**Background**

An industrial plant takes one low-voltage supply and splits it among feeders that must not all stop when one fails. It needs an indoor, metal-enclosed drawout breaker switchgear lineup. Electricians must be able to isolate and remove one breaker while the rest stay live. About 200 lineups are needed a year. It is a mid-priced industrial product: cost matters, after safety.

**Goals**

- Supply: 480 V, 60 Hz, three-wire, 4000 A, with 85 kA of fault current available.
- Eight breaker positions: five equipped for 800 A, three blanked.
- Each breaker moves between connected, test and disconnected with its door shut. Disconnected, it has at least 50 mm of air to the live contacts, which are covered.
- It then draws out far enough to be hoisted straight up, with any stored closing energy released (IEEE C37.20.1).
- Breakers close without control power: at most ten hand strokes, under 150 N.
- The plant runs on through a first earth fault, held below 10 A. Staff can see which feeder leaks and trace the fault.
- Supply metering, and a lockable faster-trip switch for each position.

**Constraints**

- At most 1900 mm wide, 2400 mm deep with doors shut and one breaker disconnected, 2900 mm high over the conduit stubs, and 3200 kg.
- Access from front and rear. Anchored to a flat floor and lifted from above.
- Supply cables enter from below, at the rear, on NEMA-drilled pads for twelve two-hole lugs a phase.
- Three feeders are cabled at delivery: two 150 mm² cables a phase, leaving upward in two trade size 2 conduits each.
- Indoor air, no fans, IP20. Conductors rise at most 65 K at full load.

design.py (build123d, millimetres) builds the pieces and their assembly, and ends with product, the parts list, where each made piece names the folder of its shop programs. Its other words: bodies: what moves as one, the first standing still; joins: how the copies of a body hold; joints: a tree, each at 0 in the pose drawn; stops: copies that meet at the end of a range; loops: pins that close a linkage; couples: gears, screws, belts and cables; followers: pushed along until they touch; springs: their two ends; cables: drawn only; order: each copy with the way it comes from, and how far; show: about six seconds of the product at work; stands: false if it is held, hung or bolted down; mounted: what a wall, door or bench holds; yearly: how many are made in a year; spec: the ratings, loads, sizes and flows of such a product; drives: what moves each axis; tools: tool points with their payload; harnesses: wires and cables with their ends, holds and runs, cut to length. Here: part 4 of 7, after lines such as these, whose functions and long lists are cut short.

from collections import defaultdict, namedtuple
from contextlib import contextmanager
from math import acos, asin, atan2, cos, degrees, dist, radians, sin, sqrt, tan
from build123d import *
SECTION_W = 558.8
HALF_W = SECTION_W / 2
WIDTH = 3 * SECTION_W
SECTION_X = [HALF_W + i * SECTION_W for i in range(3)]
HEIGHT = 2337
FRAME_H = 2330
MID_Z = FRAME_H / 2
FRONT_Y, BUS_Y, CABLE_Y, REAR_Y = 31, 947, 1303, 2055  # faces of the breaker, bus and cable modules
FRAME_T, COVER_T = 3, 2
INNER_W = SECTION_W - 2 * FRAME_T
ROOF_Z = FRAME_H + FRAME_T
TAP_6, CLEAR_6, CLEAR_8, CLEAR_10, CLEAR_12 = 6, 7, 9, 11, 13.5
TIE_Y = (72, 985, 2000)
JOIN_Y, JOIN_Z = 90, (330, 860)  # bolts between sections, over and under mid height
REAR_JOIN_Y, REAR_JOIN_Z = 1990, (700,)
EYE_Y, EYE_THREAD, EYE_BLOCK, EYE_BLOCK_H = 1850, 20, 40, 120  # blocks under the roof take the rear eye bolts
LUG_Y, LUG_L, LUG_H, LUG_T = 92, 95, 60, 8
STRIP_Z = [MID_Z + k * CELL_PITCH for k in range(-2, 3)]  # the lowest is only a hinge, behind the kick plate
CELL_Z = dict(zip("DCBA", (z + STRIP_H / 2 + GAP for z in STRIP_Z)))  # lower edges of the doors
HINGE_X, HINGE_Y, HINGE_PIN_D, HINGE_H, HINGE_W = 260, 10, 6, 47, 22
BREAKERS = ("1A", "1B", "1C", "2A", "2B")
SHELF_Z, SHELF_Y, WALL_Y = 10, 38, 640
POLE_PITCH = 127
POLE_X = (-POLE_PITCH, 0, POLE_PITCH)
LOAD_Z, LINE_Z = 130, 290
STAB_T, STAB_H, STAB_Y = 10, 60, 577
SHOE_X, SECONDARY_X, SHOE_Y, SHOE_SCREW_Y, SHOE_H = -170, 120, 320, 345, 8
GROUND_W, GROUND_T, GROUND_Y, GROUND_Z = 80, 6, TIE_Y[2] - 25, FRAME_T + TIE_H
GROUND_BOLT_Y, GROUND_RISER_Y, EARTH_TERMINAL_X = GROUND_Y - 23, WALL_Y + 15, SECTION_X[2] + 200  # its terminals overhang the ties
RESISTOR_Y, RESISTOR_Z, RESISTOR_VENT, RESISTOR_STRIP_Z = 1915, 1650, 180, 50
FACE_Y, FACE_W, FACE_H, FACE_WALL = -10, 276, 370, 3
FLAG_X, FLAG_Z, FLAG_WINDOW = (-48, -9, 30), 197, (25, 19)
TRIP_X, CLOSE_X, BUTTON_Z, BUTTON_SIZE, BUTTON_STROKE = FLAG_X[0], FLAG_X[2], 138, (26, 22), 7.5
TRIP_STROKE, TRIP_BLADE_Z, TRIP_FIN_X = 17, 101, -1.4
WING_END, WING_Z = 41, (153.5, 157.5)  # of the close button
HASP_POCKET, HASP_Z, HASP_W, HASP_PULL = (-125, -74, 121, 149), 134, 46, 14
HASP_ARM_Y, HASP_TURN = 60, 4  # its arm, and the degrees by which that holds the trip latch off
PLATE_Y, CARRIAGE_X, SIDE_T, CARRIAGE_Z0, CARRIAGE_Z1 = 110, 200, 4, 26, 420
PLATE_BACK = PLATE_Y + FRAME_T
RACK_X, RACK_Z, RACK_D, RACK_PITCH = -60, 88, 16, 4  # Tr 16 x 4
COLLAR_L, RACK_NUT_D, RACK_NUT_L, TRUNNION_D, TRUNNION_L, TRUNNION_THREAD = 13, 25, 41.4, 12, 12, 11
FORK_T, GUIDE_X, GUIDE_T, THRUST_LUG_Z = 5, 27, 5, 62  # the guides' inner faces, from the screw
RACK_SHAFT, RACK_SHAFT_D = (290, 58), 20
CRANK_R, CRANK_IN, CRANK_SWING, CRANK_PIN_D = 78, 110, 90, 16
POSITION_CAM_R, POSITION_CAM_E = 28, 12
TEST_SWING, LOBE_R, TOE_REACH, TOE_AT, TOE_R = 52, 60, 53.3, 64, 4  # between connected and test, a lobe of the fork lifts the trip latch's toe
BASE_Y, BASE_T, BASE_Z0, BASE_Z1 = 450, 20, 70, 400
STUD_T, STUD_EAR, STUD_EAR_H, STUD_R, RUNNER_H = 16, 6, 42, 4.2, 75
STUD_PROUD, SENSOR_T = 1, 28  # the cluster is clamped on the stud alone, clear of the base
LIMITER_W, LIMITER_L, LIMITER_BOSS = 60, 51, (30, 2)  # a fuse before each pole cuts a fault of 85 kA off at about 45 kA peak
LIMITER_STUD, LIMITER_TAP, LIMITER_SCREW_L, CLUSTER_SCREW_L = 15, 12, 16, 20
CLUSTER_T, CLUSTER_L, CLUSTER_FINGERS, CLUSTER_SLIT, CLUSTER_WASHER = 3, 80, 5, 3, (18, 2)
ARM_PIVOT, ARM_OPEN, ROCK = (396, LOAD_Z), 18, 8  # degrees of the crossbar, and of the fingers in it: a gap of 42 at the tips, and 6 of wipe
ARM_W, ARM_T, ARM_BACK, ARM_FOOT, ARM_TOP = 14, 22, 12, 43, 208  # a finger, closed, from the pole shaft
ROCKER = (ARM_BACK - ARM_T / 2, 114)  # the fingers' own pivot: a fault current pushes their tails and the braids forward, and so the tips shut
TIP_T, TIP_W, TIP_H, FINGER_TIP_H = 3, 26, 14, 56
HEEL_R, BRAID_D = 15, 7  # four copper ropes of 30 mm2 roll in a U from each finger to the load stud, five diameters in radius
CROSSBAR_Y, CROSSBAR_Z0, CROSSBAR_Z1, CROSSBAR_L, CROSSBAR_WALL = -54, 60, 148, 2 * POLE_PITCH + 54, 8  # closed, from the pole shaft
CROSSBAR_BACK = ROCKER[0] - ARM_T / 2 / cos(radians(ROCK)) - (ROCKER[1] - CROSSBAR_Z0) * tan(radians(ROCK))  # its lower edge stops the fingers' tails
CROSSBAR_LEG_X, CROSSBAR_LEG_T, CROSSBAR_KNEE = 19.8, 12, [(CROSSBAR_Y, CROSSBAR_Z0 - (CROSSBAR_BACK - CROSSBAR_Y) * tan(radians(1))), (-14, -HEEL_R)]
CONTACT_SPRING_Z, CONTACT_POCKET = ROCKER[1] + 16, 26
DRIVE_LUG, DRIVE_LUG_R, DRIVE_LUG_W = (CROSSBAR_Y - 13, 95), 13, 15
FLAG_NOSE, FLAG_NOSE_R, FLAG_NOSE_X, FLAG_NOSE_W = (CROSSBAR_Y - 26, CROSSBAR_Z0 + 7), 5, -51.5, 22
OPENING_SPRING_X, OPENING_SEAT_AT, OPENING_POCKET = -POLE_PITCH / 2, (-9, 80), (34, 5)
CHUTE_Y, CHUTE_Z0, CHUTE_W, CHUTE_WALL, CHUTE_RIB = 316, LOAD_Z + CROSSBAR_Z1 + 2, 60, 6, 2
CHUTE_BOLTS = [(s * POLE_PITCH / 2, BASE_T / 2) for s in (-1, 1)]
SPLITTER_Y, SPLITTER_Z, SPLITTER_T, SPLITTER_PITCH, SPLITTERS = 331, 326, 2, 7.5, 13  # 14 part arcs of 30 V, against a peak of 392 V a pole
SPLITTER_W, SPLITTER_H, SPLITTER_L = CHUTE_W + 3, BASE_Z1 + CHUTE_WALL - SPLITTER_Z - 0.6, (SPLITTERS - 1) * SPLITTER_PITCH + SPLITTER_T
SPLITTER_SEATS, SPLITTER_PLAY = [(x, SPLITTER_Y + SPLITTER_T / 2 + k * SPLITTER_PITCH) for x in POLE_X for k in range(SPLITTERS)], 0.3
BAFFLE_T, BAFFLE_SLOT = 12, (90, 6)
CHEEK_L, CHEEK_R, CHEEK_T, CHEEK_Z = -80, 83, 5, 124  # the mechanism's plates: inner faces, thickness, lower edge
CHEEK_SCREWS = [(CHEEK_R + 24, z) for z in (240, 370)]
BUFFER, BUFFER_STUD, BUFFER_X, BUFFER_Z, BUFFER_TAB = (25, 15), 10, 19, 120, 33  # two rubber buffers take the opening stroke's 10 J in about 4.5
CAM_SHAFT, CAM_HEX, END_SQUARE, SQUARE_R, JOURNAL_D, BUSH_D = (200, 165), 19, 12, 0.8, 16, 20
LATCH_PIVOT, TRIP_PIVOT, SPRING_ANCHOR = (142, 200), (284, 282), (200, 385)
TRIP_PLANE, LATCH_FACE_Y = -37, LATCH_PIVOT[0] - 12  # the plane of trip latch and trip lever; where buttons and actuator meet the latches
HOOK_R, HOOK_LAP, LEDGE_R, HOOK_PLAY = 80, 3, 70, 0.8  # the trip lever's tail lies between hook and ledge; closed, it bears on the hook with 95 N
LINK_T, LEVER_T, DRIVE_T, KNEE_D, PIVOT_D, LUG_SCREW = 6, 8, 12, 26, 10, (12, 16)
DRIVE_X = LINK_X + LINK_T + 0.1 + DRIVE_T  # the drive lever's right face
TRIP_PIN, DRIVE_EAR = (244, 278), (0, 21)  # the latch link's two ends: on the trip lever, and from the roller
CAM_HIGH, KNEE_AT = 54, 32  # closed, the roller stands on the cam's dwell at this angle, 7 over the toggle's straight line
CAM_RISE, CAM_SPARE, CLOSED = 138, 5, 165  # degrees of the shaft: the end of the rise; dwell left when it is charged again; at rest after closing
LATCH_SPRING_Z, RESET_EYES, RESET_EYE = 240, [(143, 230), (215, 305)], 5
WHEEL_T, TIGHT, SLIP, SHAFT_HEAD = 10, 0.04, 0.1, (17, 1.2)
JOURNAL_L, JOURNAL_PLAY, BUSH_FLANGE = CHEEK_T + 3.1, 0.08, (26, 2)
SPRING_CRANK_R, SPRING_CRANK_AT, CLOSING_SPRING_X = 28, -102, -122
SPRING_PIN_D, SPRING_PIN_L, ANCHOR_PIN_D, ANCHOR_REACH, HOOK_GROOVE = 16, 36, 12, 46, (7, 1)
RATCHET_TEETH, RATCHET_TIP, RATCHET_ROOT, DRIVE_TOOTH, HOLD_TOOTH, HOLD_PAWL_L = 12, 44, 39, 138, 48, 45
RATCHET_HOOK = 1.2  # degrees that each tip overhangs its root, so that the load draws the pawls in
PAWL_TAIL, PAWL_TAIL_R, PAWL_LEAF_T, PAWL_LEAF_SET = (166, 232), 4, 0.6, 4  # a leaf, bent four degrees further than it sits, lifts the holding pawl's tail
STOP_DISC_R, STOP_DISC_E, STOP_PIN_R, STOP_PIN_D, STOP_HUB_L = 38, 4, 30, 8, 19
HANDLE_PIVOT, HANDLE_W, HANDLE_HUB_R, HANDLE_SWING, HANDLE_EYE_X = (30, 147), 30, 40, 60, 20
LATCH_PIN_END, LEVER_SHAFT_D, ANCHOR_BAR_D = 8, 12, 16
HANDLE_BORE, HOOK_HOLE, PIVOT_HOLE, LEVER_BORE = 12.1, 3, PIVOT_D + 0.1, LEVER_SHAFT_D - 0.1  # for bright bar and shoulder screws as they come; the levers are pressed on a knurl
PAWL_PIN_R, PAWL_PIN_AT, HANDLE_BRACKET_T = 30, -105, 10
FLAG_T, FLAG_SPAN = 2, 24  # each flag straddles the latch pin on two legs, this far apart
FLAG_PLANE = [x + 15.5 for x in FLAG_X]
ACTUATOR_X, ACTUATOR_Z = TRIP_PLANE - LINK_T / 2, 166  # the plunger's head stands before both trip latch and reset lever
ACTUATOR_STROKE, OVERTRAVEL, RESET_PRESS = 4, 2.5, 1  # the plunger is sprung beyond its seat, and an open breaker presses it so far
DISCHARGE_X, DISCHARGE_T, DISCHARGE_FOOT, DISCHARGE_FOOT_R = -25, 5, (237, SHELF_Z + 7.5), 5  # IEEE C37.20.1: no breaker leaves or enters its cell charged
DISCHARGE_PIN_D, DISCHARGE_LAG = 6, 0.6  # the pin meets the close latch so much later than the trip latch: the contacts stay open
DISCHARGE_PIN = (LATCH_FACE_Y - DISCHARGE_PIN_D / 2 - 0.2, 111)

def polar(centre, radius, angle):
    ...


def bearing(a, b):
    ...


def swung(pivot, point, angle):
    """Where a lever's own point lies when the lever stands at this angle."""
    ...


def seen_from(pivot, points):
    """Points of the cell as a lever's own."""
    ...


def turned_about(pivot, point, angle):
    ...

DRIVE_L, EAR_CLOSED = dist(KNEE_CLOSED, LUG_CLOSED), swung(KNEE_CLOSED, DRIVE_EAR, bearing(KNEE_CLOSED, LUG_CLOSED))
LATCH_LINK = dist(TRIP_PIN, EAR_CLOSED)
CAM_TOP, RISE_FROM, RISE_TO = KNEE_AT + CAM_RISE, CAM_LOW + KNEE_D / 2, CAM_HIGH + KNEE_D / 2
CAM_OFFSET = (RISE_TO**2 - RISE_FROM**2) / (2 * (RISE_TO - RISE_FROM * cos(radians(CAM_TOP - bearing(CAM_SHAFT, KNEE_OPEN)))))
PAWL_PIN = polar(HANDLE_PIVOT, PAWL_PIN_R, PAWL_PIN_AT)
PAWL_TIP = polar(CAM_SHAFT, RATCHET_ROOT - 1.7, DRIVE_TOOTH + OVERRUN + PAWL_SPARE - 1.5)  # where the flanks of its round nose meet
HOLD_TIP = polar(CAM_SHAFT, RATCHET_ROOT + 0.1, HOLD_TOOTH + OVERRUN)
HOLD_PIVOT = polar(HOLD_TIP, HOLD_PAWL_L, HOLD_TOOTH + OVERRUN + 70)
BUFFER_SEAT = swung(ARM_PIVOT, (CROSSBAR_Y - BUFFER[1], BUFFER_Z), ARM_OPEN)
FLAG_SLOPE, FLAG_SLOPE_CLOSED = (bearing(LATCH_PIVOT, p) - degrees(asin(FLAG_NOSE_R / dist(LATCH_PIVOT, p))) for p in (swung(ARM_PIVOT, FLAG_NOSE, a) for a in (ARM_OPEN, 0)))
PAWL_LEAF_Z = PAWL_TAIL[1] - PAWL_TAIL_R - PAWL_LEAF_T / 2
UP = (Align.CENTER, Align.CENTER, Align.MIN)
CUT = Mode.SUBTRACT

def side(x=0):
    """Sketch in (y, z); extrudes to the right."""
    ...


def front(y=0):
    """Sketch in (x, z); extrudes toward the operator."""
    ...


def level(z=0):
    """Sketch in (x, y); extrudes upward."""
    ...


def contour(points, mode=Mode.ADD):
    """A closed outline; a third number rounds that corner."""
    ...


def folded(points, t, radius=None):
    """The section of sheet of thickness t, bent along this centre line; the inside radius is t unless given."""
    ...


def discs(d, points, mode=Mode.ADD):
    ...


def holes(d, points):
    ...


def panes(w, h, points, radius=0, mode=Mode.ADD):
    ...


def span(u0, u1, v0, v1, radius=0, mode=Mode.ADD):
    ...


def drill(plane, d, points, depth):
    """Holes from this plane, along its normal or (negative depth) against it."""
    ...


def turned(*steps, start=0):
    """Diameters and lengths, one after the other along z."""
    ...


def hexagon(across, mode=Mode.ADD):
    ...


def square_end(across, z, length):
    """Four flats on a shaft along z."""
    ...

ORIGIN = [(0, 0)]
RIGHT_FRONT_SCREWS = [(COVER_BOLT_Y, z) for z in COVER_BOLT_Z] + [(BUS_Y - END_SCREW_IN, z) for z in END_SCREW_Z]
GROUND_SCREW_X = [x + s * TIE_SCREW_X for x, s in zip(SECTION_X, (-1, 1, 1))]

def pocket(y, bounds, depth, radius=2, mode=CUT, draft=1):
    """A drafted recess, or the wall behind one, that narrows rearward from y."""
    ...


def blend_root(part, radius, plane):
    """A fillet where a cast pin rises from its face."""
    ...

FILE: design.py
def make_finger_cluster():
    """A lyre of five pairs of fingers that close on the stab; its back is y = 0."""
    t, pitch = CLUSTER_T, (STAB_H + CLUSTER_SLIT) / CLUSTER_FINGERS
    half = [(14.5, t / 2), (STAB_T / 2 + 1.36, CLUSTER_L), (12, CLUSTER_L + 11)]
    with BuildPart() as part:
        with BuildSketch():
            folded([(-x, y) for x, y in half[::-1]] + half, t)
        extrude(amount=STAB_H / 2, both=True)
        root = polar(half[0], 10.5, bearing(*half[:2]))
        mouth = [polar(root, s * t, bearing(*half[:2]) - 90) for s in (-1, 1)] + [(20, CLUSTER_L + 18)]
        with BuildSketch(*[level((k + 1 - CLUSTER_FINGERS / 2) * pitch) for k in range(CLUSTER_FINGERS - 1)]):
            contour([(-x, y) for x, y in mouth[::-1]] + mouth)
        extrude(amount=CLUSTER_SLIT / 2, both=True, mode=CUT)
        drill(front(), CLEAR_10, ORIGIN, -t)
    return part.part

def make_current_limiter():
    """A square-body fuse of size 2 with flush ends, IEC 60269-4; its M10 stud points to -z."""
    boss = LIMITER_BOSS[1]
    with BuildPart() as part:
        turned((10, LIMITER_STUD), (LIMITER_BOSS[0], LIMITER_L), start=-LIMITER_STUD)
        with BuildSketch(level(boss)):
            RectangleRounded(LIMITER_W, LIMITER_W, 6)
        extrude(amount=LIMITER_L - 2 * boss)
        drill(level(LIMITER_L), 10, ORIGIN, -LIMITER_TAP)
    return part.part


def make_cluster_screw(length):
    """M10 with a captive conical spring washer, drawn flat."""
    with BuildPart() as part:
        turned((10, length - CLUSTER_WASHER[1]), CLUSTER_WASHER, (16, 10), start=CLUSTER_WASHER[1] - length)
        with BuildSketch(level(10 + CLUSTER_WASHER[1])):
            hexagon(8)
        extrude(amount=-5, mode=CUT)
    return part.part


def make_contact_arm():
    """One of a pole's two fingers, about its pivot in the crossbar."""
    with BuildPart() as part:
        with BuildSketch(side(-ARM_W / 2)):
            span(-ARM_T / 2, ARM_T / 2, ARM_FOOT - ROCKER[1], ARM_TOP - ROCKER[1])
            holes(PIVOT_HOLE, ORIGIN)
        extrude(amount=ARM_W)
    return part.part


def make_contact_tip():
    with BuildPart() as part:
        Box(TIP_W, TIP_H, TIP_T, align=UP)
    return part.part


def make_finger_tip():
    """Its lower end is the main contact, its upper end the arcing contact."""
    with BuildPart() as part:
        Box(ARM_W, FINGER_TIP_H, TIP_T, align=UP)
    return part.part


def make_pole_shaft():
    """An insulating rod in the crossbar: one runs in the three load studs, the fingers rock on the other."""
    reach = CROSSBAR_L / 2
    with BuildPart() as part:
        turned((PIVOT_D, 2 * reach), start=-reach)
    return part.part


def crossbar_boss(x, width, centre, radius):
    """A round-ended rib on the crossbar's front face."""
    reach = CROSSBAR_Y - centre[0] + radius
    flare = reach * tan(radians(2))
    with BuildPart() as boss:
        with BuildSketch(front(CROSSBAR_Y)):
            panes(width, 4 * radius, [(x, centre[1])])
        extrude(amount=reach, taper=1)
        with BuildSketch(side(x)):
            discs(2 * radius, [centre])
            contour([polar(centre, radius, 92), polar(centre, radius, -92), (CROSSBAR_Y, centre[1] - radius - flare), (CROSSBAR_Y, centre[1] + radius + flare)])
        extrude(amount=width, both=True, mode=Mode.INTERSECT)
    return boss.part


def make_crossbar():
    """A ribbed beam, driven at its middle, with two legs at each pole and a pocket for each contact spring; the origin is on the pole shaft."""
    depth, floor = CROSSBAR_BACK - CROSSBAR_Y, CROSSBAR_Y + CROSSBAR_WALL
    seat = Plane((OPENING_SPRING_X, floor, OPENING_SEAT_AT[1]), (1, 0, 0), (0, 1, 0))
    rise, low, top = OPENING_SEAT_AT[0] - floor + 6, CROSSBAR_Z0 + CROSSBAR_WALL, CROSSBAR_Z1 - CROSSBAR_WALL
    lug = crossbar_boss(DRIVE_X + LUG_SCREW[1] / 2, DRIVE_LUG_W, DRIVE_LUG, DRIVE_LUG_R)
    nose = crossbar_boss(FLAG_NOSE_X, FLAG_NOSE_W, FLAG_NOSE, FLAG_NOSE_R)
    with BuildPart() as part:
        for x in (pole + s * CROSSBAR_LEG_X for pole in POLE_X for s in (-1, 1)):
            pocket(CROSSBAR_Y, (x - CROSSBAR_LEG_T / 2, x + CROSSBAR_LEG_T / 2, -HEEL_R, top), HEEL_R - CROSSBAR_Y, 0, Mode.ADD)
        with BuildSketch(side()):
            contour([*CROSSBAR_KNEE, (HEEL_R, -HEEL_R, 12), (HEEL_R, ROCKER[1] + 13, 8), (CROSSBAR_Y, top - 2)])
        extrude(amount=CROSSBAR_L, both=True, mode=Mode.INTERSECT)
        pocket(CROSSBAR_Y, (-CROSSBAR_L / 2, CROSSBAR_L / 2, CROSSBAR_KNEE[0][1], CROSSBAR_Z1), depth, 1.5, Mode.ADD)
        with BuildSketch(front(CROSSBAR_BACK)):
            panes(POLE_PITCH - 2 * CROSSBAR_LEG_X - CROSSBAR_LEG_T - 2, top - low, [(s * POLE_PITCH / 2, (low + top) / 2) for s in (-1, 1)], 4)
            for x in POLE_X:
                span(x - CONTACT_POCKET / 2, x + CONTACT_POCKET / 2, low, CONTACT_SPRING_Z - CONTACT_POCKET / 2 - 6, 4)
                discs(CONTACT_POCKET, [(x, CONTACT_SPRING_Z)])
        extrude(amount=depth - CROSSBAR_WALL, taper=1, mode=CUT)
        with Locations(seat):  # seat and spigot of the opening spring
            Cone(17.5, 16.5, rise, align=UP)
        with Locations(Pos(OPENING_SPRING_X, *OPENING_SEAT_AT) * Rot(-90 - ARM_OPEN, 0, 0)):
            Cylinder(19, 15, align=UP, mode=CUT)
        with Locations(seat):
            Cone(11.8, 10.8, rise, align=UP)
            Cone(7, 8, rise, align=UP, mode=CUT)
        add([lug, nose])
        drill(side(-CROSSBAR_L / 2), PIVOT_HOLE, [(0, 0), ROCKER], CROSSBAR_L)
        drill(side(DRIVE_X), HANDLE_BORE, [DRIVE_LUG], LUG_SCREW[1])
    return part.part


def make_current_sensor():
    with BuildPart() as part:
        with BuildSketch(front()):
            RectangleRounded(60, 106, 22)
            Rectangle(STUD_T + 0.5, STAB_H + 0.6, mode=CUT)
        extrude(amount=SENSOR_T)
    return part.part


def stud_notches():
    """Where the arc chute goes down over the line studs."""
    half, low, top = STUD_T / 2 + 1, CHUTE_Z0 - BASE_Z1 - 1, LINE_Z + RUNNER_H + 1 - BASE_Z1
    for x in POLE_X:
        contour([(x - half - 5, low), (x + half + 5, low), (x + half, top), (x - half, top)])


def make_arc_chute():
    """Three chimneys under one flange, which lies on the pole base (z = 0); y from the base's front face. Ribs hold the splitters apart."""
    height, depth, groove = BASE_Z1 - CHUTE_Z0, BASE_Y - CHUTE_Y, BASE_Z1 + CHUTE_WALL - SPLITTER_Z
    flare = SPLITTER_PLAY + 2 * groove * tan(radians(0.6))
    down = Plane((0, 0, CHUTE_WALL), (1, 0, 0), (0, 0, -1))
    with BuildPart() as part:
        with BuildSketch(down):
            span(-POLE_PITCH - 42, POLE_PITCH + 42, -BASE_T, depth + 4, 5)
        extrude(amount=CHUTE_WALL, taper=1)
        with BuildSketch(down):
            panes(CHUTE_W + 2 * CHUTE_WALL, depth, [(x, depth / 2) for x in POLE_X], 6)
        extrude(amount=height + CHUTE_WALL, taper=0.6)
        with BuildSketch(down):
            panes(CHUTE_W - 2 * CHUTE_RIB, depth - 2 * CHUTE_WALL, [(x, depth / 2) for x in POLE_X], 3)
        extrude(amount=height + CHUTE_WALL, taper=0.6, mode=CUT)
        with BuildSketch(down):  # a pair of grooves for each splitter
            panes(SPLITTER_W + flare, SPLITTER_T + flare, [(x, BASE_Y - y) for x, y in SPLITTER_SEATS])
        extrude(amount=groove, taper=0.6, mode=CUT)
        with BuildSketch(front()):
            stud_notches()
        extrude(amount=2 * CHUTE_WALL, mode=CUT)
        drill(level(), CLEAR_6, CHUTE_BOLTS, CHUTE_WALL)
    return part.part


SPLITTER_HALF = [(18, 16), (18, 0, 1), (SPLITTER_W / 2, 0, 1), (SPLITTER_W / 2, SPLITTER_H, 1)]
SPLITTER_OUTLINE = [(0, 48, 1), *SPLITTER_HALF, *((-x, *rest) for x, *rest in SPLITTER_HALF[::-1])]


def make_arc_splitter():
    """One plate, which touches nothing but the chute. The steel round its notch draws the arc up between the plates."""
    with BuildPart() as part:
        with BuildSketch(front()):
            contour(SPLITTER_OUTLINE)
        extrude(amount=SPLITTER_T / 2, both=True)
    return part.part


def make_arc_baffle():
    """It holds the splitters down; the gas is cooled in its slots. y from the pole base's front face."""
    with BuildPart() as part:
        with BuildSketch():
            span(-POLE_PITCH - 42, POLE_PITCH + 42, CHUTE_Y - BASE_Y - 4, BASE_T, 5)
            with Locations(*[(x, SPLITTER_Y + SPLITTER_L / 2 - BASE_Y) for x in POLE_X]), GridLocations(36, 0, 2, 1), GridLocations(12, 0, 2, 1):
                SlotOverall(*BAFFLE_SLOT, rotation=90, mode=CUT)
            holes(CLEAR_6, CHUTE_BOLTS)
        extrude(amount=BAFFLE_T)
    return part.part


# ---- Operating mechanism
def cheek(hand):
    """A plate with its inner face on x = 0, a foot turned outward on the front plate, and a tab turned inward for the crossbar's buffer."""
    edge = hand * CHEEK_T / 2
    root = [swung(BUFFER_SEAT, (-12, z), ARM_OPEN) for z in (-56, BUFFER_TAB / 2 + 10)]
    with BuildSketch(side()) as outline:
        contour([(PLATE_BACK + 12, CHEEK_Z, 3), (240, CHEEK_Z, 10), (*root[0], 10), (*root[1], 5), (TRIP_PIVOT[0] + 16, TRIP_PIVOT[1] - 14, 14), (TRIP_PIVOT[0] + 16, TRIP_PIVOT[1] + 16, 14),
                 (240, 310, 20), (222, 402, 12), (185, 402, 12), (PLATE_BACK + 20, 388, 8), (PLATE_BACK + 12, 388)])
        holes(BUSH_D, [CAM_SHAFT])
        holes(LATCH_PIN_END + 0.1, [LATCH_PIVOT])
        holes(PIVOT_HOLE, [TRIP_PIVOT])
        holes(ANCHOR_PIN_D + 0.1, [SPRING_ANCHOR])
    extrude(outline.sketch, amount=hand * CHEEK_T)
    with BuildSketch(level(222)) as foot:
        folded([(edge, PLATE_BACK + 14), (edge, PLATE_BACK + CHEEK_T / 2), (hand * 36, PLATE_BACK + CHEEK_T / 2)], CHEEK_T)
    extrude(foot.sketch, amount=166)
    seat = Pos(0, *BUFFER_SEAT) * Rot(ARM_OPEN, 0, 0)
    with BuildSketch(Plane(seat)) as tab:
        folded([(edge, -14), (edge, -CHEEK_T / 2), (-hand * BUFFER_TAB, -CHEEK_T / 2)], CHEEK_T)
    extrude(tab.sketch, amount=BUFFER_TAB / 2, both=True)
    drill(Plane(seat * Rot(90, 0, 0)), TAP_6, [(-hand * BUFFER_X, 0)], CHEEK_T)


def make_left_cheek():
    """The racking screw's collar runs between the front plate and its lower lug, whose end is welded to the right racking guide."""
    y, x, half = PLATE_BACK + COLLAR_L + 0.3, RACK_X - CHEEK_L, 18
    with BuildPart() as part:
        cheek(-1)
        with BuildSketch(side()):
            contour([(y + 12, THRUST_LUG_Z), (y + 36, THRUST_LUG_Z, 10), (y + 70, CHEEK_Z), (y + 12, CHEEK_Z)])
        extrude(amount=-CHEEK_T)
        with BuildSketch(level(THRUST_LUG_Z)):
            folded([(-CHEEK_T / 2, y + 14), (-CHEEK_T / 2, y + CHEEK_T / 2), (x + GUIDE_X, y + CHEEK_T / 2)], CHEEK_T)
        extrude(amount=RACK_Z + half - THRUST_LUG_Z)
        with BuildSketch(front(y)):
            span(x + half, x + 2 * GUIDE_X, RACK_Z + 4, CHEEK_Z, 2)  # the trip latch swings here
            discs(RACK_D + 0.5, [(x, RACK_Z)])
        extrude(amount=-CHEEK_T, mode=CUT)
    return part.part


def make_right_cheek():
    with BuildPart() as part:
        cheek(1)
        drill(side(), 8, [HOLD_PIVOT], CHEEK_T)
        drill(front(PLATE_BACK), CLEAR_6, [(x - CHEEK_R, z) for x, z in CHEEK_SCREWS], -CHEEK_T)
    return part.part


def make_opening_buffer():
    """Rubber, bonded on a steel washer with a stud."""
    with BuildPart() as part:
        turned((6, BUFFER_STUD), BUFFER, start=-BUFFER_STUD)
        fillet(part.edges().sort_by(Axis.Z)[-1], 1.5)
    return part.part


def make_handle_bracket():
    """Its beak and its lower edge stop the pawl's screw at the two ends of the handle's stroke."""
    rest = PAWL_PIN[0] - HANDLE_PIVOT[0] - 8
    low = PAWL_PIN_R * sin(radians(PAWL_PIN_AT + HANDLE_SWING)) + 8
    with BuildPart() as part:
        with BuildSketch(side()):
            contour([(rest - 10, -33, 3), (rest, -33), (rest, low, 3), (PLATE_Y - HANDLE_PIVOT[0], low), (PLATE_Y - HANDLE_PIVOT[0], 35), (rest - 10, -low, 14)])
            holes(10, ORIGIN)
        extrude(amount=-HANDLE_BRACKET_T)
    return part.part


CHEEK_GAP, END_PLAY = CHEEK_R - CHEEK_L, 0.1


def make_cam_shaft(tail=0):
    """Hexagon bar with two journals, and squares whose tails are riveted over crank and ratchet; z = 0 is the left cheek's inner face."""
    reach = CHEEK_T + 1 + WHEEL_T + tail
    shoulder = JOURNAL_L - CHEEK_T - 1
    with BuildPart() as part:
        turned((JOURNAL_D - JOURNAL_PLAY, CHEEK_GAP + 2 * reach), start=-reach)
        with BuildSketch(level(shoulder)):
            hexagon(CAM_HEX)
        extrude(amount=CHEEK_GAP - 2 * shoulder)
        square_end(END_SQUARE, -reach, WHEEL_T + tail)
        square_end(END_SQUARE, CHEEK_GAP + reach, -WHEEL_T - tail)
        if not tail:
            turned(SHAFT_HEAD, start=-reach - SHAFT_HEAD[1])
            turned(SHAFT_HEAD, start=CHEEK_GAP + reach)
    return part.part


def make_cam_shaft_bush():
    with BuildPart() as part:
        turned((BUSH_D + TIGHT, CHEEK_T + 0.8), BUSH_FLANGE, start=-CHEEK_T - 0.8)
        chamfer(part.edges().sort_by(Axis.Z)[0], 0.5)
        Hole(JOURNAL_D / 2)
    return part.part


def make_closing_cam():
    """An eccentric rise; a dwell that holds the contacts shut, also while the spring is charged again; and a drop, into which the roller resets after a trip."""
    centre, high, nose = polar((0, 0), CAM_OFFSET, CAM_TOP), polar((0, 0), CAM_HIGH, CAM_TOP), polar((0, 0), CAM_HIGH, KNEE_AT + CAM_SPARE)
    low = polar(centre, CAM_HIGH - CAM_OFFSET, 8)
    with BuildPart() as part:
        with BuildSketch(side(-WHEEL_T / 2)):
            with BuildLine():
                ThreePointArc(low, polar(centre, CAM_HIGH - CAM_OFFSET, 90), high)
                ThreePointArc(high, polar((0, 0), CAM_HIGH, 270), nose)
                Line(nose, low)
            make_face()
            hexagon(CAM_HEX + SLIP, CUT)
        extrude(amount=WHEEL_T)
    return part.part


def make_stop_disc():
    """An eccentric that moves the charge flag, with the pin that the close latch holds."""
    with BuildPart() as part:
        with BuildSketch(side(-WHEEL_T / 2)):
            discs(2 * STOP_DISC_R, [(0, STOP_DISC_E)])
        extrude(amount=WHEEL_T)
        with BuildSketch(side()) as hub:  # hub, and the rib out to the pin
            Circle(16)
            with Locations((0, STOP_PIN_R / 2)):
                SlotCenterToCenter(STOP_PIN_R, 14, rotation=90)
            fillet(hub.vertices().filter_by_position(Axis.Y, 10, 20), 3)
        extrude(amount=STOP_HUB_L)
        fillet(part.faces().filter_by(Axis.X).sort_by(Axis.X)[1].inner_wires()[0].edges(), 1)
        with BuildSketch(side()):
            discs(STOP_PIN_D, [(0, STOP_PIN_R)])
        extrude(amount=CLOSE_X + 4 - FLAG_PLANE[1])
        blend_root(part, STOP_PIN_D / 2, side())
        with BuildSketch(side(STOP_HUB_L)):
            hexagon(CAM_HEX + SLIP)
        extrude(amount=-STOP_HUB_L - WHEEL_T, mode=CUT)
    return part.part


def make_ratchet_wheel():
    """One tooth is left out: once the spring is charged, the drive pawl finds nothing to push."""
    pitch = 360 / RATCHET_TEETH
    angles = [DRIVE_TOOTH + k * pitch for k in range(1, RATCHET_TEETH)]
    with BuildPart() as part:
        with BuildSketch(side()):
            contour([polar((0, 0), RATCHET_ROOT, DRIVE_TOOTH)] + [p for angle in angles for p in (polar((0, 0), RATCHET_TIP, angle + RATCHET_HOOK), (*polar((0, 0), RATCHET_ROOT, angle), 0.5))])
            RectangleRounded(END_SQUARE + SLIP, END_SQUARE + SLIP, SQUARE_R, mode=CUT)
        extrude(amount=WHEEL_T)
    return part.part


def make_spring_crank():
    """Web and pin in one; the shaft's axis is z, and the spring's hook lies in the pin's groove."""
    width, depth = HOOK_GROOVE
    groove = CHEEK_L - CHEEK_T - 1 - CLOSING_SPRING_X - width / 2
    with BuildPart() as part:
        with BuildSketch():
            with Locations((SPRING_CRANK_R / 2, 0)):
                SlotCenterToCenter(SPRING_CRANK_R, 28)
            Rectangle(END_SQUARE + SLIP, END_SQUARE + SLIP, SPRING_CRANK_AT, mode=CUT)
        extrude(amount=WHEEL_T)
        with Locations((SPRING_CRANK_R, 0)):
            turned((SPRING_PIN_D, groove), (SPRING_PIN_D - 2 * depth, width), (SPRING_PIN_D, WHEEL_T + SPRING_PIN_L - groove - width))
        blend_root(part, SPRING_PIN_D / 2, level())
    return part.part


def cross_pin(d, end_d, overhang=0):
    """A pin with a shoulder inside each cheek; z = 0 is the left cheek's inner face."""
    end = CHEEK_T + 1 + END_PLAY
    with BuildPart() as part:
        turned((end_d, end + overhang), (d, CHEEK_GAP - 2 * END_PLAY), (end_d, end), start=-CHEEK_T - 1 - overhang)
        chamfer([part.edges().filter_by(GeomType.CIRCLE).sort_by(Axis.Z)[k] for k in (0, -1)], 0.5)
    return part.part


def make_spring_anchor():
    width, depth = HOOK_GROOVE
    with BuildPart() as part:
        add(cross_pin(ANCHOR_BAR_D, ANCHOR_PIN_D, ANCHOR_REACH))
        with BuildSketch(level(CLOSING_SPRING_X - CHEEK_L - width / 2)):
            Circle(ANCHOR_PIN_D)
            holes(ANCHOR_PIN_D - 2 * depth, ORIGIN)
        extrude(amount=width, mode=CUT)
    return part.part


def make_latch_pin():
    return cross_pin(PIVOT_D, LATCH_PIN_END)


def make_lever_shaft():
    return cross_pin(LEVER_SHAFT_D, PIVOT_D)


def make_trip_lever():
    """The latch link pushes up its short arm. Its long tail arches over the reset spring, and ends between the trip latch's hook and ledge."""
    (y, z), eye = LATCH_PIVOT, RESET_EYES[1]
    end, low, top = y - HOOK_LAP, z + LEDGE_R, z + HOOK_R - HOOK_PLAY
    tail = [(end, top), (end, low, 2), (y + 19, low, 4), (y + 48, eye[1] + 3, 6), (eye[0] + 16, eye[1] + 3, 10), TRIP_PIN, TRIP_PIVOT, polar(TRIP_PIVOT, 12, 60), (eye[0] + 12, eye[1] + 18, 20), (y + 42, eye[1] + 18, 16), (y + 12, top, 4)]
    with BuildPart() as part:
        with BuildSketch(side(-LEVER_T / 2)):
            contour(seen_from(TRIP_PIVOT, tail))
            SlotCenterPoint(*seen_from(TRIP_PIVOT, [polar(TRIP_PIVOT, dist(TRIP_PIVOT, TRIP_PIN) / 2, bearing(TRIP_PIVOT, TRIP_PIN)), TRIP_PIN]), 20)
            Circle(13)
            discs(RESET_EYE + 6, seen_from(TRIP_PIVOT, [eye]))
            holes(LEVER_BORE, ORIGIN)
            holes(8, seen_from(TRIP_PIVOT, [TRIP_PIN]))
            holes(RESET_EYE, seen_from(TRIP_PIVOT, [eye]))
        extrude(amount=LEVER_T)
    return part.part


def make_latch_link():
    with BuildPart() as part:
        with BuildSketch(side(-LINK_T / 2)):
            with Locations((LATCH_LINK / 2, 0)):
                SlotCenterToCenter(LATCH_LINK, 22)
            holes(PIVOT_HOLE, [(0, 0), (LATCH_LINK, 0)])
        extrude(amount=LINK_T)
    return part.part


def make_drive_lever():
    """The toggle's link, from the roller to the crossbar. The latch link holds its ear down; let go, the roller runs up over the cam and the contacts open."""
    with BuildPart() as part:
        with BuildSketch(side()):
            SlotCenterPoint((DRIVE_L / 2, 0), (0, 0), 22)
            SlotCenterPoint((DRIVE_EAR[0] / 2, DRIVE_EAR[1] / 2), (0, 0), 22)
            holes(10, [(0, 0), (DRIVE_L, 0)])
            holes(8, [DRIVE_EAR])
        extrude(amount=-DRIVE_T)
    return part.part


def make_drive_roller():
    """A stud-type track roller; its shoulder is z = 0."""
    with BuildPart() as part:
        turned((10, DRIVE_T), (17, 0.6), (KNEE_D, DRIVE_T), start=-DRIVE_T)
        with BuildSketch(level(DRIVE_T + 0.6)):
            hexagon(5)
        extrude(amount=-5, mode=CUT)
    return part.part


def latch_blank(foot):
    """Hub, lower arm for the button, and a nose that stops in the front plate."""
    Circle(12)
    span(LATCH_FACE_Y - LATCH_PIVOT[0], 0, foot - LATCH_PIVOT[1], 0, 2)
    span(PLATE_Y - 4 - LATCH_PIVOT[0], 0, -5, 5, 1)


def round_inside(outline, radius):
    face = outline.sketch_local.face()
    fillet([v for v in face.vertices() if sum(face.is_inside(polar((v.X, v.Y), 0.2, angle)) for angle in range(5, 360, 15)) > 13], radius)


def make_trip_latch():
    """Button and actuator push its lower arm, the padlock slide presses its forward ramp down, and the racking fork's lobe lifts its toe."""
    face, under = LATCH_FACE_Y - LATCH_PIVOT[0], HASP_Z - FRAME_T / 2
    held, free = turned_about(LATCH_PIVOT, (HASP_ARM_Y - HASP_PULL, under), -HASP_TURN), (HASP_ARM_Y, under - 0.3)
    crest, root = polar(held, 4, bearing(free, held)), polar(free, -4, bearing(free, held))
    toe = polar(RACK_SHAFT, TOE_REACH, TOE_AT)
    with BuildPart() as part:
        with BuildSketch(side(-LINK_T / 2)) as outline:
            Circle(LEDGE_R)
            span(face, 15, LEDGE_R - 10, LEDGE_R + 1, mode=Mode.INTERSECT)
            latch_blank(TRIP_BLADE_Z - 6)
            contour([(face, 0), (face + 7.5, 0), (face + 7.5, HOOK_R), (0, HOOK_R), (0, HOOK_R + 1), (face + 6, HOOK_R + 13), (face + 2, HOOK_R + 13), (face, HOOK_R)])
            contour(seen_from(LATCH_PIVOT, [(LATCH_FACE_Y + 2, root[1]), root, (*crest, 1), (crest[0], root[1], 3), (root[0], root[1] - 8, 10), (LATCH_FACE_Y + 2, root[1] - 8)]))
            contour(seen_from(LATCH_PIVOT, [(LATCH_FACE_Y + 2, 138), (toe[0] + 16, 132, 10), polar(toe, TOE_R, TOE_AT - 90), polar(toe, TOE_R, TOE_AT + 90), (toe[0] + 2, 123, 3), (LATCH_FACE_Y + 2, 123)]))
            discs(2 * TOE_R, seen_from(LATCH_PIVOT, [toe]))
            discs(RESET_EYE + 8, seen_from(LATCH_PIVOT, RESET_EYES[:1]))
            round_inside(outline, 0.5)
            holes(PIVOT_HOLE, ORIGIN)
            holes(RESET_EYE, seen_from(LATCH_PIVOT, RESET_EYES[:1]))
        extrude(amount=LINK_T)
    return part.part


def make_close_latch():
    y, z = CAM_SHAFT[0] + STOP_PIN_D / 2 - LATCH_PIVOT[0], CAM_SHAFT[1] + STOP_PIN_R - LATCH_PIVOT[1]
    face, seat = LATCH_FACE_Y - LATCH_PIVOT[0], LATCH_SPRING_Z - LATCH_PIVOT[1]
    with BuildPart() as part:
        with BuildSketch(side(-LINK_T / 2)) as outline:
            latch_blank(BUTTON_Z - 10)
            span(face + DISCHARGE_LAG, 0, DISCHARGE_PIN[1] - 5 - LATCH_PIVOT[1], 0, 2)  # down to the discharge pin
            span(face, face + 8, 0, seat + 8)  # the spring's arm, and its tang
            span(face - 5, face + 2, seat - 1.5, seat + 1.5)
            contour([(0, z + 5), (y, z + 5), (y, z - 2.5), (y + 10, z - 2.5, 2), (y + 10, z + 16, 6), (0, z + 16)])
            round_inside(outline, 0.5)
            holes(PIVOT_HOLE, ORIGIN)
        extrude(amount=LINK_T)
    return part.part


def make_discharge_lever():
    """Just outside the disconnected position its foot rides over the cell's ramp. Its pin then turns the trip latch and the close latch, and the closing spring runs down trip-free."""
    (y, z), foot = DISCHARGE_PIN, DISCHARGE_FOOT
    slope = bearing(DISCHARGE_PIN, foot)
    leg = [(LATCH_FACE_Y + 2, z + 22), (y - 9, z + 6, 6), (y - 9, z - 8, 6), polar(foot, DISCHARGE_FOOT_R, slope - 90), polar(foot, DISCHARGE_FOOT_R, slope + 90), (LATCH_PIVOT[0] + 5, z + 2, 15), (LATCH_PIVOT[0] + 5, LATCH_PIVOT[1]), (LATCH_FACE_Y + 2, LATCH_PIVOT[1])]
    with BuildPart() as part:
        with BuildSketch(side(-DISCHARGE_T / 2)) as outline:
            latch_blank(z)
            contour(seen_from(LATCH_PIVOT, leg))
            discs(2 * DISCHARGE_FOOT_R, seen_from(LATCH_PIVOT, [foot]))
            round_inside(outline, 0.5)
            holes(PIVOT_HOLE, ORIGIN)
            holes(DISCHARGE_PIN_D + 0.1, seen_from(LATCH_PIVOT, [DISCHARGE_PIN]))
        extrude(amount=DISCHARGE_T)
    return part.part


def make_discharge_pin():
    """It reaches across both latches; z = 0 is the breaker's middle."""
    with BuildPart() as part:
        turned((DISCHARGE_PIN_D, CLOSE_X - TRIP_PLANE + LINK_T + 2), start=TRIP_PLANE - LINK_T / 2 - 1)
    return part.part


def make_drive_pawl():
    reach = dist(PAWL_PIN, PAWL_TIP)
    with BuildPart() as part:
        with BuildSketch(side()):
            Circle(9)
            contour([(0, -6), (reach - 26, 8, 6), (reach, 0, 0.8), (reach - 21, 19, 4), (reach - 38, 21, 10), (0, 6)])
            holes(PIVOT_HOLE, ORIGIN)
        extrude(amount=LINK_T)
    return part.part


def make_holding_pawl():
    with BuildPart() as part:
        with BuildSketch(side()):
            Circle(9)
            contour([(0, -6), (HOLD_PAWL_L - 22, -3), (HOLD_PAWL_L, 0), (HOLD_PAWL_L - 9, 10, 2), (0, 7)])
            SlotCenterPoint(polar((0, 0), dist(HOLD_PIVOT, PAWL_TAIL) / 2, bearing(HOLD_PIVOT, PAWL_TAIL) - bearing(HOLD_PIVOT, HOLD_TIP)), (0, 0), 2 * PAWL_TAIL_R)
            holes(PIVOT_HOLE, ORIGIN)
        extrude(amount=LINK_T)
    return part.part


def make_pawl_spring():
    """A leaf under the right cheek's lower screw; x from that screw, y from the cheek's foot."""
    edge, z = PAWL_LEAF_T / 2, CHEEK_SCREWS[0][1]
    inner, reach = CHEEK_R + CHEEK_T + 1 - CHEEK_SCREWS[0][0], PAWL_TAIL[0] + 5 - PLATE_BACK - CHEEK_T
    with BuildPart() as part:
        with BuildSketch(side()):
            folded([(edge, z + 9), (edge, PAWL_LEAF_Z), (6, PAWL_LEAF_Z)], PAWL_LEAF_T, 3)
        extrude(amount=8, both=True)
        with BuildSketch(level(PAWL_LEAF_Z - edge)):
            contour([(-8, 6), (8, 6), (inner + 9, reach, 2), (inner, reach, 2), (inner, reach - 14)])
        extrude(amount=PAWL_LEAF_T)
        drill(front(), CLEAR_6, [(0, z)], -PAWL_LEAF_T)
    return part.part


def flag(*arms, left=None, vane=(-29, 10)):
    """A rocker with a vane bent across behind its window, and a saddle whose left leg also lies on the latch pin; the arms are in the cell's frame."""
    face, saddle, top = FACE_Y + FACE_WALL + 6 - LATCH_PIVOT[0], (-68, -44), 13
    with BuildPart() as part:
        for x, start, outlines in ((0, face + 8, arms), (-FLAG_SPAN, saddle[0], [left] if left else [])):
            with BuildSketch(side(x - FLAG_T / 2)):
                Circle(11)
                span(start, 0, -7, 5)
                for outline in outlines:
                    contour(seen_from(LATCH_PIVOT, outline))
                holes(PIVOT_D + 0.2, ORIGIN)
            extrude(amount=FLAG_T)
        with BuildSketch(front(saddle[1])):
            folded([(0, 0), (0, top), (-FLAG_SPAN, top), (-FLAG_SPAN, 0)], FLAG_T)
        extrude(amount=saddle[1] - saddle[0])
        with BuildSketch(level(FLAG_Z + vane[0] - LATCH_PIVOT[1])):
            folded([(0, face + 10), (0, face), (-29, face)], FLAG_T)
        extrude(amount=vane[1] - vane[0])
    return part.part


def nose_tail():
    """An arm from the latch pin, over the cam shaft, to under the crossbar's nose."""
    y, z = LATCH_PIVOT
    near, far = polar(LATCH_PIVOT, 130, FLAG_SLOPE), polar(LATCH_PIVOT, 182, FLAG_SLOPE)
    return [(y, z + 5), (y + 80, z + 2, 20), (*near, 20), (*far, 2), (far[0] - 1, far[1] - 8, 2), (near[0] - 4, near[1] - 11, 20), (y + 76, z - 11, 20), (y, z - 10)]


def make_contact_flag():
    """The crossbar's nose presses its tail down, so it shows open only when the contacts are.
    Closed, the vane's weight turns it back, and its tooth bars the close button."""
    (y, z), swing = LATCH_PIVOT, FLAG_SLOPE_CLOSED - FLAG_SLOPE
    reach, at = dist(LATCH_PIVOT, (WING_END, WING_Z[1])) - 0.7, bearing(LATCH_PIVOT, (WING_END, WING_Z[1])) - swing
    tooth = [(y - reach, z), polar(LATCH_PIVOT, reach, at - 2), (*polar(LATCH_PIVOT, reach, at + 2.5), 0.5), (*polar(LATCH_PIVOT, reach - 9, at + 2.5), 1), (y - reach + 20, z)]
    return flag(tooth, left=nose_tail(), vane=(-10, 35))


def make_reset_lever():
    """As the contacts open, the crossbar's nose presses its tail down, and its finger pushes the trip actuator's plunger home."""
    (y, z), face = LATCH_PIVOT, LATCH_FACE_Y - RESET_PRESS
    with BuildPart() as part:
        with BuildSketch(side(-LINK_T / 2)) as outline:
            Circle(12)
            span(PLATE_Y - 4 - y, 0, -5, 2, 1)  # runs in the front plate, beside the trip latch
            contour(seen_from(LATCH_PIVOT, nose_tail()))
            contour(seen_from(LATCH_PIVOT, [(face, z), (face, ACTUATOR_Z - 4, 2), (y - 2, ACTUATOR_Z - 4, 2), (y + 9, z)]))
            round_inside(outline, 0.5)
            holes(PIVOT_HOLE, ORIGIN)
        extrude(amount=LINK_T)
    return part.part


def make_charge_flag():
    z = CAM_SHAFT[1] + STOP_DISC_E - STOP_DISC_R
    return flag([(137, 195), (137, z - 10, 8), (222, z - 10, 3), (222, z), (147, z, 3), (147, 195)])


POSITION_TAIL_Z = polar(RACK_SHAFT, POSITION_CAM_E, CRANK_SWING / 2)[1] + POSITION_CAM_R


def make_position_flag():
    z = POSITION_TAIL_Z
    return flag([(137, 195), (137, z + 25, 10), (170, z, 10), (328, z, 2), (328, z + 32, 4), (170, z + 32, 10), (149, z + 50, 10), (149, 195)])


# ---- Where each copy stands, what it moves with, and how it is fitted
X, Y, Z = Vector(1, 0, 0), Vector(0, 1, 0), Vector(0, 0, 1)
PLACES, BODIES = defaultdict(list), defaultdict(list, frame=[])

JOINS, JOINTS, STOPS, LOOPS, COUPLES, FOLLOWERS, SPRINGS, BRAIDS, DRIVES = ([] for _ in range(9))
ORDER, SHELVES, BRACKETS, BUS_BOLTS, TAGGED = [[]], {}, {}, {}, {}
WALLS = ("Three-cell wall", "Two-cell wall", "Auxiliary wall")


def copies(name, piece):
    return [place * piece for place in PLACES[name]]


def facing(way, x=0, y=0, z=0):
    """A place whose own z points this way."""
    return Plane((x, y, z), Y if abs(way.X) > 0.9 else X, way).location


def lever(x, pivot, angle=0):
    return Pos(x, *pivot) * Rot(angle, 0, 0)


def place(piece, where, body=None):
    PLACES[piece].append(where)
    name = f"{piece}-{len(PLACES[piece])}"
    if body:
        BODIES[body].append(name)
    return name


def step(names, way=None, **words):
    """way: the move, or the list of moves, that takes the copies out again."""
    if isinstance(way, Vector):
        words.update({"from": way.normalized(), "travel": way.length})
    elif way:
        words["path"] = way
    ORDER[-1].append({"put": names, **words})


def put_all(piece, places, way=None, body=None, joins=(), **words):
    names = [place(piece, where, body) for where in places]
    step(names, way, **words)
    JOINS.extend([name, other, kind] for name in names for other, kind in joins)
    return names


def put(piece, where, way=None, body=None, joins=(), **words):
    return put_all(piece, [where], way, body, joins, **words)[0]


def screws(piece, frame, way, points, body=None, travel=25, then=None):
    return put_all(piece, [frame * facing(way, *p) for p in points], [way * travel, then] if then else way * travel, body)


def welded(*others):
    return [(other, "weld") for other in others]


def brazed(other):
    """With silver solder."""
    return [(other, "solder")]


@contextmanager
def group(name, way, **words):
    """What is built on the bench and then fitted as one."""
    ORDER.append([])
    yield
    steps = ORDER.pop()
    ORDER[-1].append({"group": name, "steps": steps})
    step(["@" + name], way, **words)


def joint(name, kind, on, at, axis, limits=None, **words):
    """A joint moves the body of its own name."""
    JOINTS.append({"name": name, "type": kind, "on": on, "moves": name, "at": at.position, "axis": axis, **({"range": list(limits)} if limits else {}), **words})
    return name


def follower(name, rider, drivers, toward):
    FOLLOWERS.append({"joint": name, "between": [rider, *drivers], "toward": toward})


def spring(piece, frame, x, start, end, bodies, way, twist=0):
    name = put(piece, frame * lever(x, start, bearing(start, end) - 90) * Rot(0, 0, twist), way, bodies[0])
    SPRINGS.append({"copy": name, "from": [bodies[0], (frame * Pos(x, *start)).position], "to": [bodies[1], (frame * Pos(x, *end)).position]})
    return name


def cell_frame(cell):
    return Pos(SECTION_X[int(cell[0]) - 1], 0, CELL_Z[cell[1]])


def build_section(index):
    """Stitch-welded, then coated."""
    at = Pos(SECTION_X[index], 0, 0)
    floor = put("Floor plate", at)
    frames = []
    for piece, y in (("Cell side frame", FRONT_Y), ("Bus side frame", BUS_Y), ("Cable side frame", CABLE_Y)):
        frames.append([put(piece, at * Pos(s * HALF_W, y, MID_Z) * Rot(0, 90 + 90 * s, 0), X * s * 60, joins=welded(floor, *(pair[s > 0] for pair in frames[-1:]))) for s in (-1, 1)])
    put("Cross tie", at * Pos(0, TIE_Y[2], GROUND_Z), Z * FRAME_H, joins=welded(floor))
    put(WALLS[index], at * Pos(0, WALL_Y, FRAME_T), Z * FRAME_H, joins=welded(*frames[0]))
    for row in "DCBA" if index < 2 else "DB":
        cell = f"{index + 1}{row}"
        SHELVES[cell] = put("Cell shelf" if index < 2 else "Auxiliary shelf", cell_frame(cell) * Pos(0, 0, SHELF_Z), Z * (HEIGHT + 20 - CELL_Z[row]), joins=welded(*frames[0]))
        if cell in BREAKERS:
            TAGGED["ramp " + cell] = put("Discharge ramp", cell_frame(cell) * Pos(DISCHARGE_X, 0, SHELF_Z), Z * 30, joins=welded(SHELVES[cell]))
    if index == 2:
        put("Resistor shelf", at * Pos(0, RESISTOR_Y, RESISTOR_Z), Z * (HEIGHT + 30 - RESISTOR_Z), joins=welded(*frames[2]))
    for y, pair in zip(TIE_Y, frames):
        put("Cross tie", at * Pos(0, y, FRAME_H), Z * 60, joins=welded(*pair))
    if index != 1:
        put("Lifting lug", at * Pos((index - 1) * (INNER_W - LUG_T) / 2, LUG_Y, ROOF_Z), Z * 160, joins=welded(frames[0][index > 1]))
        put("Lifting block", at * Pos((index - 1) * (INNER_W - EYE_BLOCK) / 2, EYE_Y, FRAME_H), Z * 160, joins=welded(frames[2][index > 1]))
    for z in STRIP_Z if index < 2 else STRIP_Z[::2]:
        BRACKETS[index, z] = put("Hinge bracket", at * Pos(HINGE_X, HINGE_Y, z), -Y * 40, joins=welded(frames[0][1]))


def join_sections(x, y, heights, out):
    for s in (-1, 1):
        screws("Bolt M6x16", Pos(x, y, MID_Z), X * s, [(s * FRAME_T, 0, s * z) for z in heights], travel=55, then=out * 120)


def build_frames():
    for index in range(3):
        with group(f"section {index + 1}", X * 100 if index else None):
            build_section(index)
    for x in (SECTION_W, 2 * SECTION_W):
        join_sections(x, JOIN_Y, JOIN_Z, -Y)
        join_sections(x, REAR_JOIN_Y, REAR_JOIN_Z, Y)
    put("Right front cover", Pos(WIDTH, FRONT_Y, MID_Z), X * 50)
    screws("Bolt M6x16", Pos(WIDTH, 0, MID_Z), X, [(COVER_T, *p) for p in RIGHT_FRONT_SCREWS])


def cells_of(index):
    return [cell_frame(cell) for cell in BREAKERS if cell[0] == str(index + 1)]


def build_ground_bus():
    """The ties are masked under it when the frames are coated."""
    put("Ground bus", Pos(0, GROUND_Y, GROUND_Z), -X * WIDTH)
    screws("Bolt M6x16", Pos(), Z, [(x, TIE_Y[2], GROUND_Z + GROUND_T) for x in GROUND_SCREW_X])
    TAGGED["earth"] = screws("Screw M6x10", Pos(), Z, [(EARTH_TERMINAL_X, GROUND_BOLT_Y, GROUND_Z + GROUND_T)])[0]
    for index in (0, 1):
        at = Pos(SECTION_X[index] + SHOE_X, 0, GROUND_Z)
        with group(f"ground riser {index + 1}", Y * 1800):
            riser = put("Ground riser", at * Pos(0, GROUND_RISER_Y, GROUND_T) * Rot(0, -90, 0))
            put_all("Ground shoe", [cell * Pos(SHOE_X, SHOE_Y, SHELF_Z) for cell in cells_of(index)], -Y * 20, joins=brazed(riser))
        screws("Bolt M12x30", at, Z, [(0, GROUND_BOLT_Y, 2 * GROUND_T)], travel=35)
        screws("Nut M12", at, -Z, [(0, GROUND_BOLT_Y, 0)], travel=20, then=-Y * 150)
        for cell in cells_of(index):
            screws("Screw M6x10", cell, -Z, [(SHOE_X, SHOE_SCREW_Y, SHELF_Z - FRAME_T)], travel=30, then=-Y * 450)
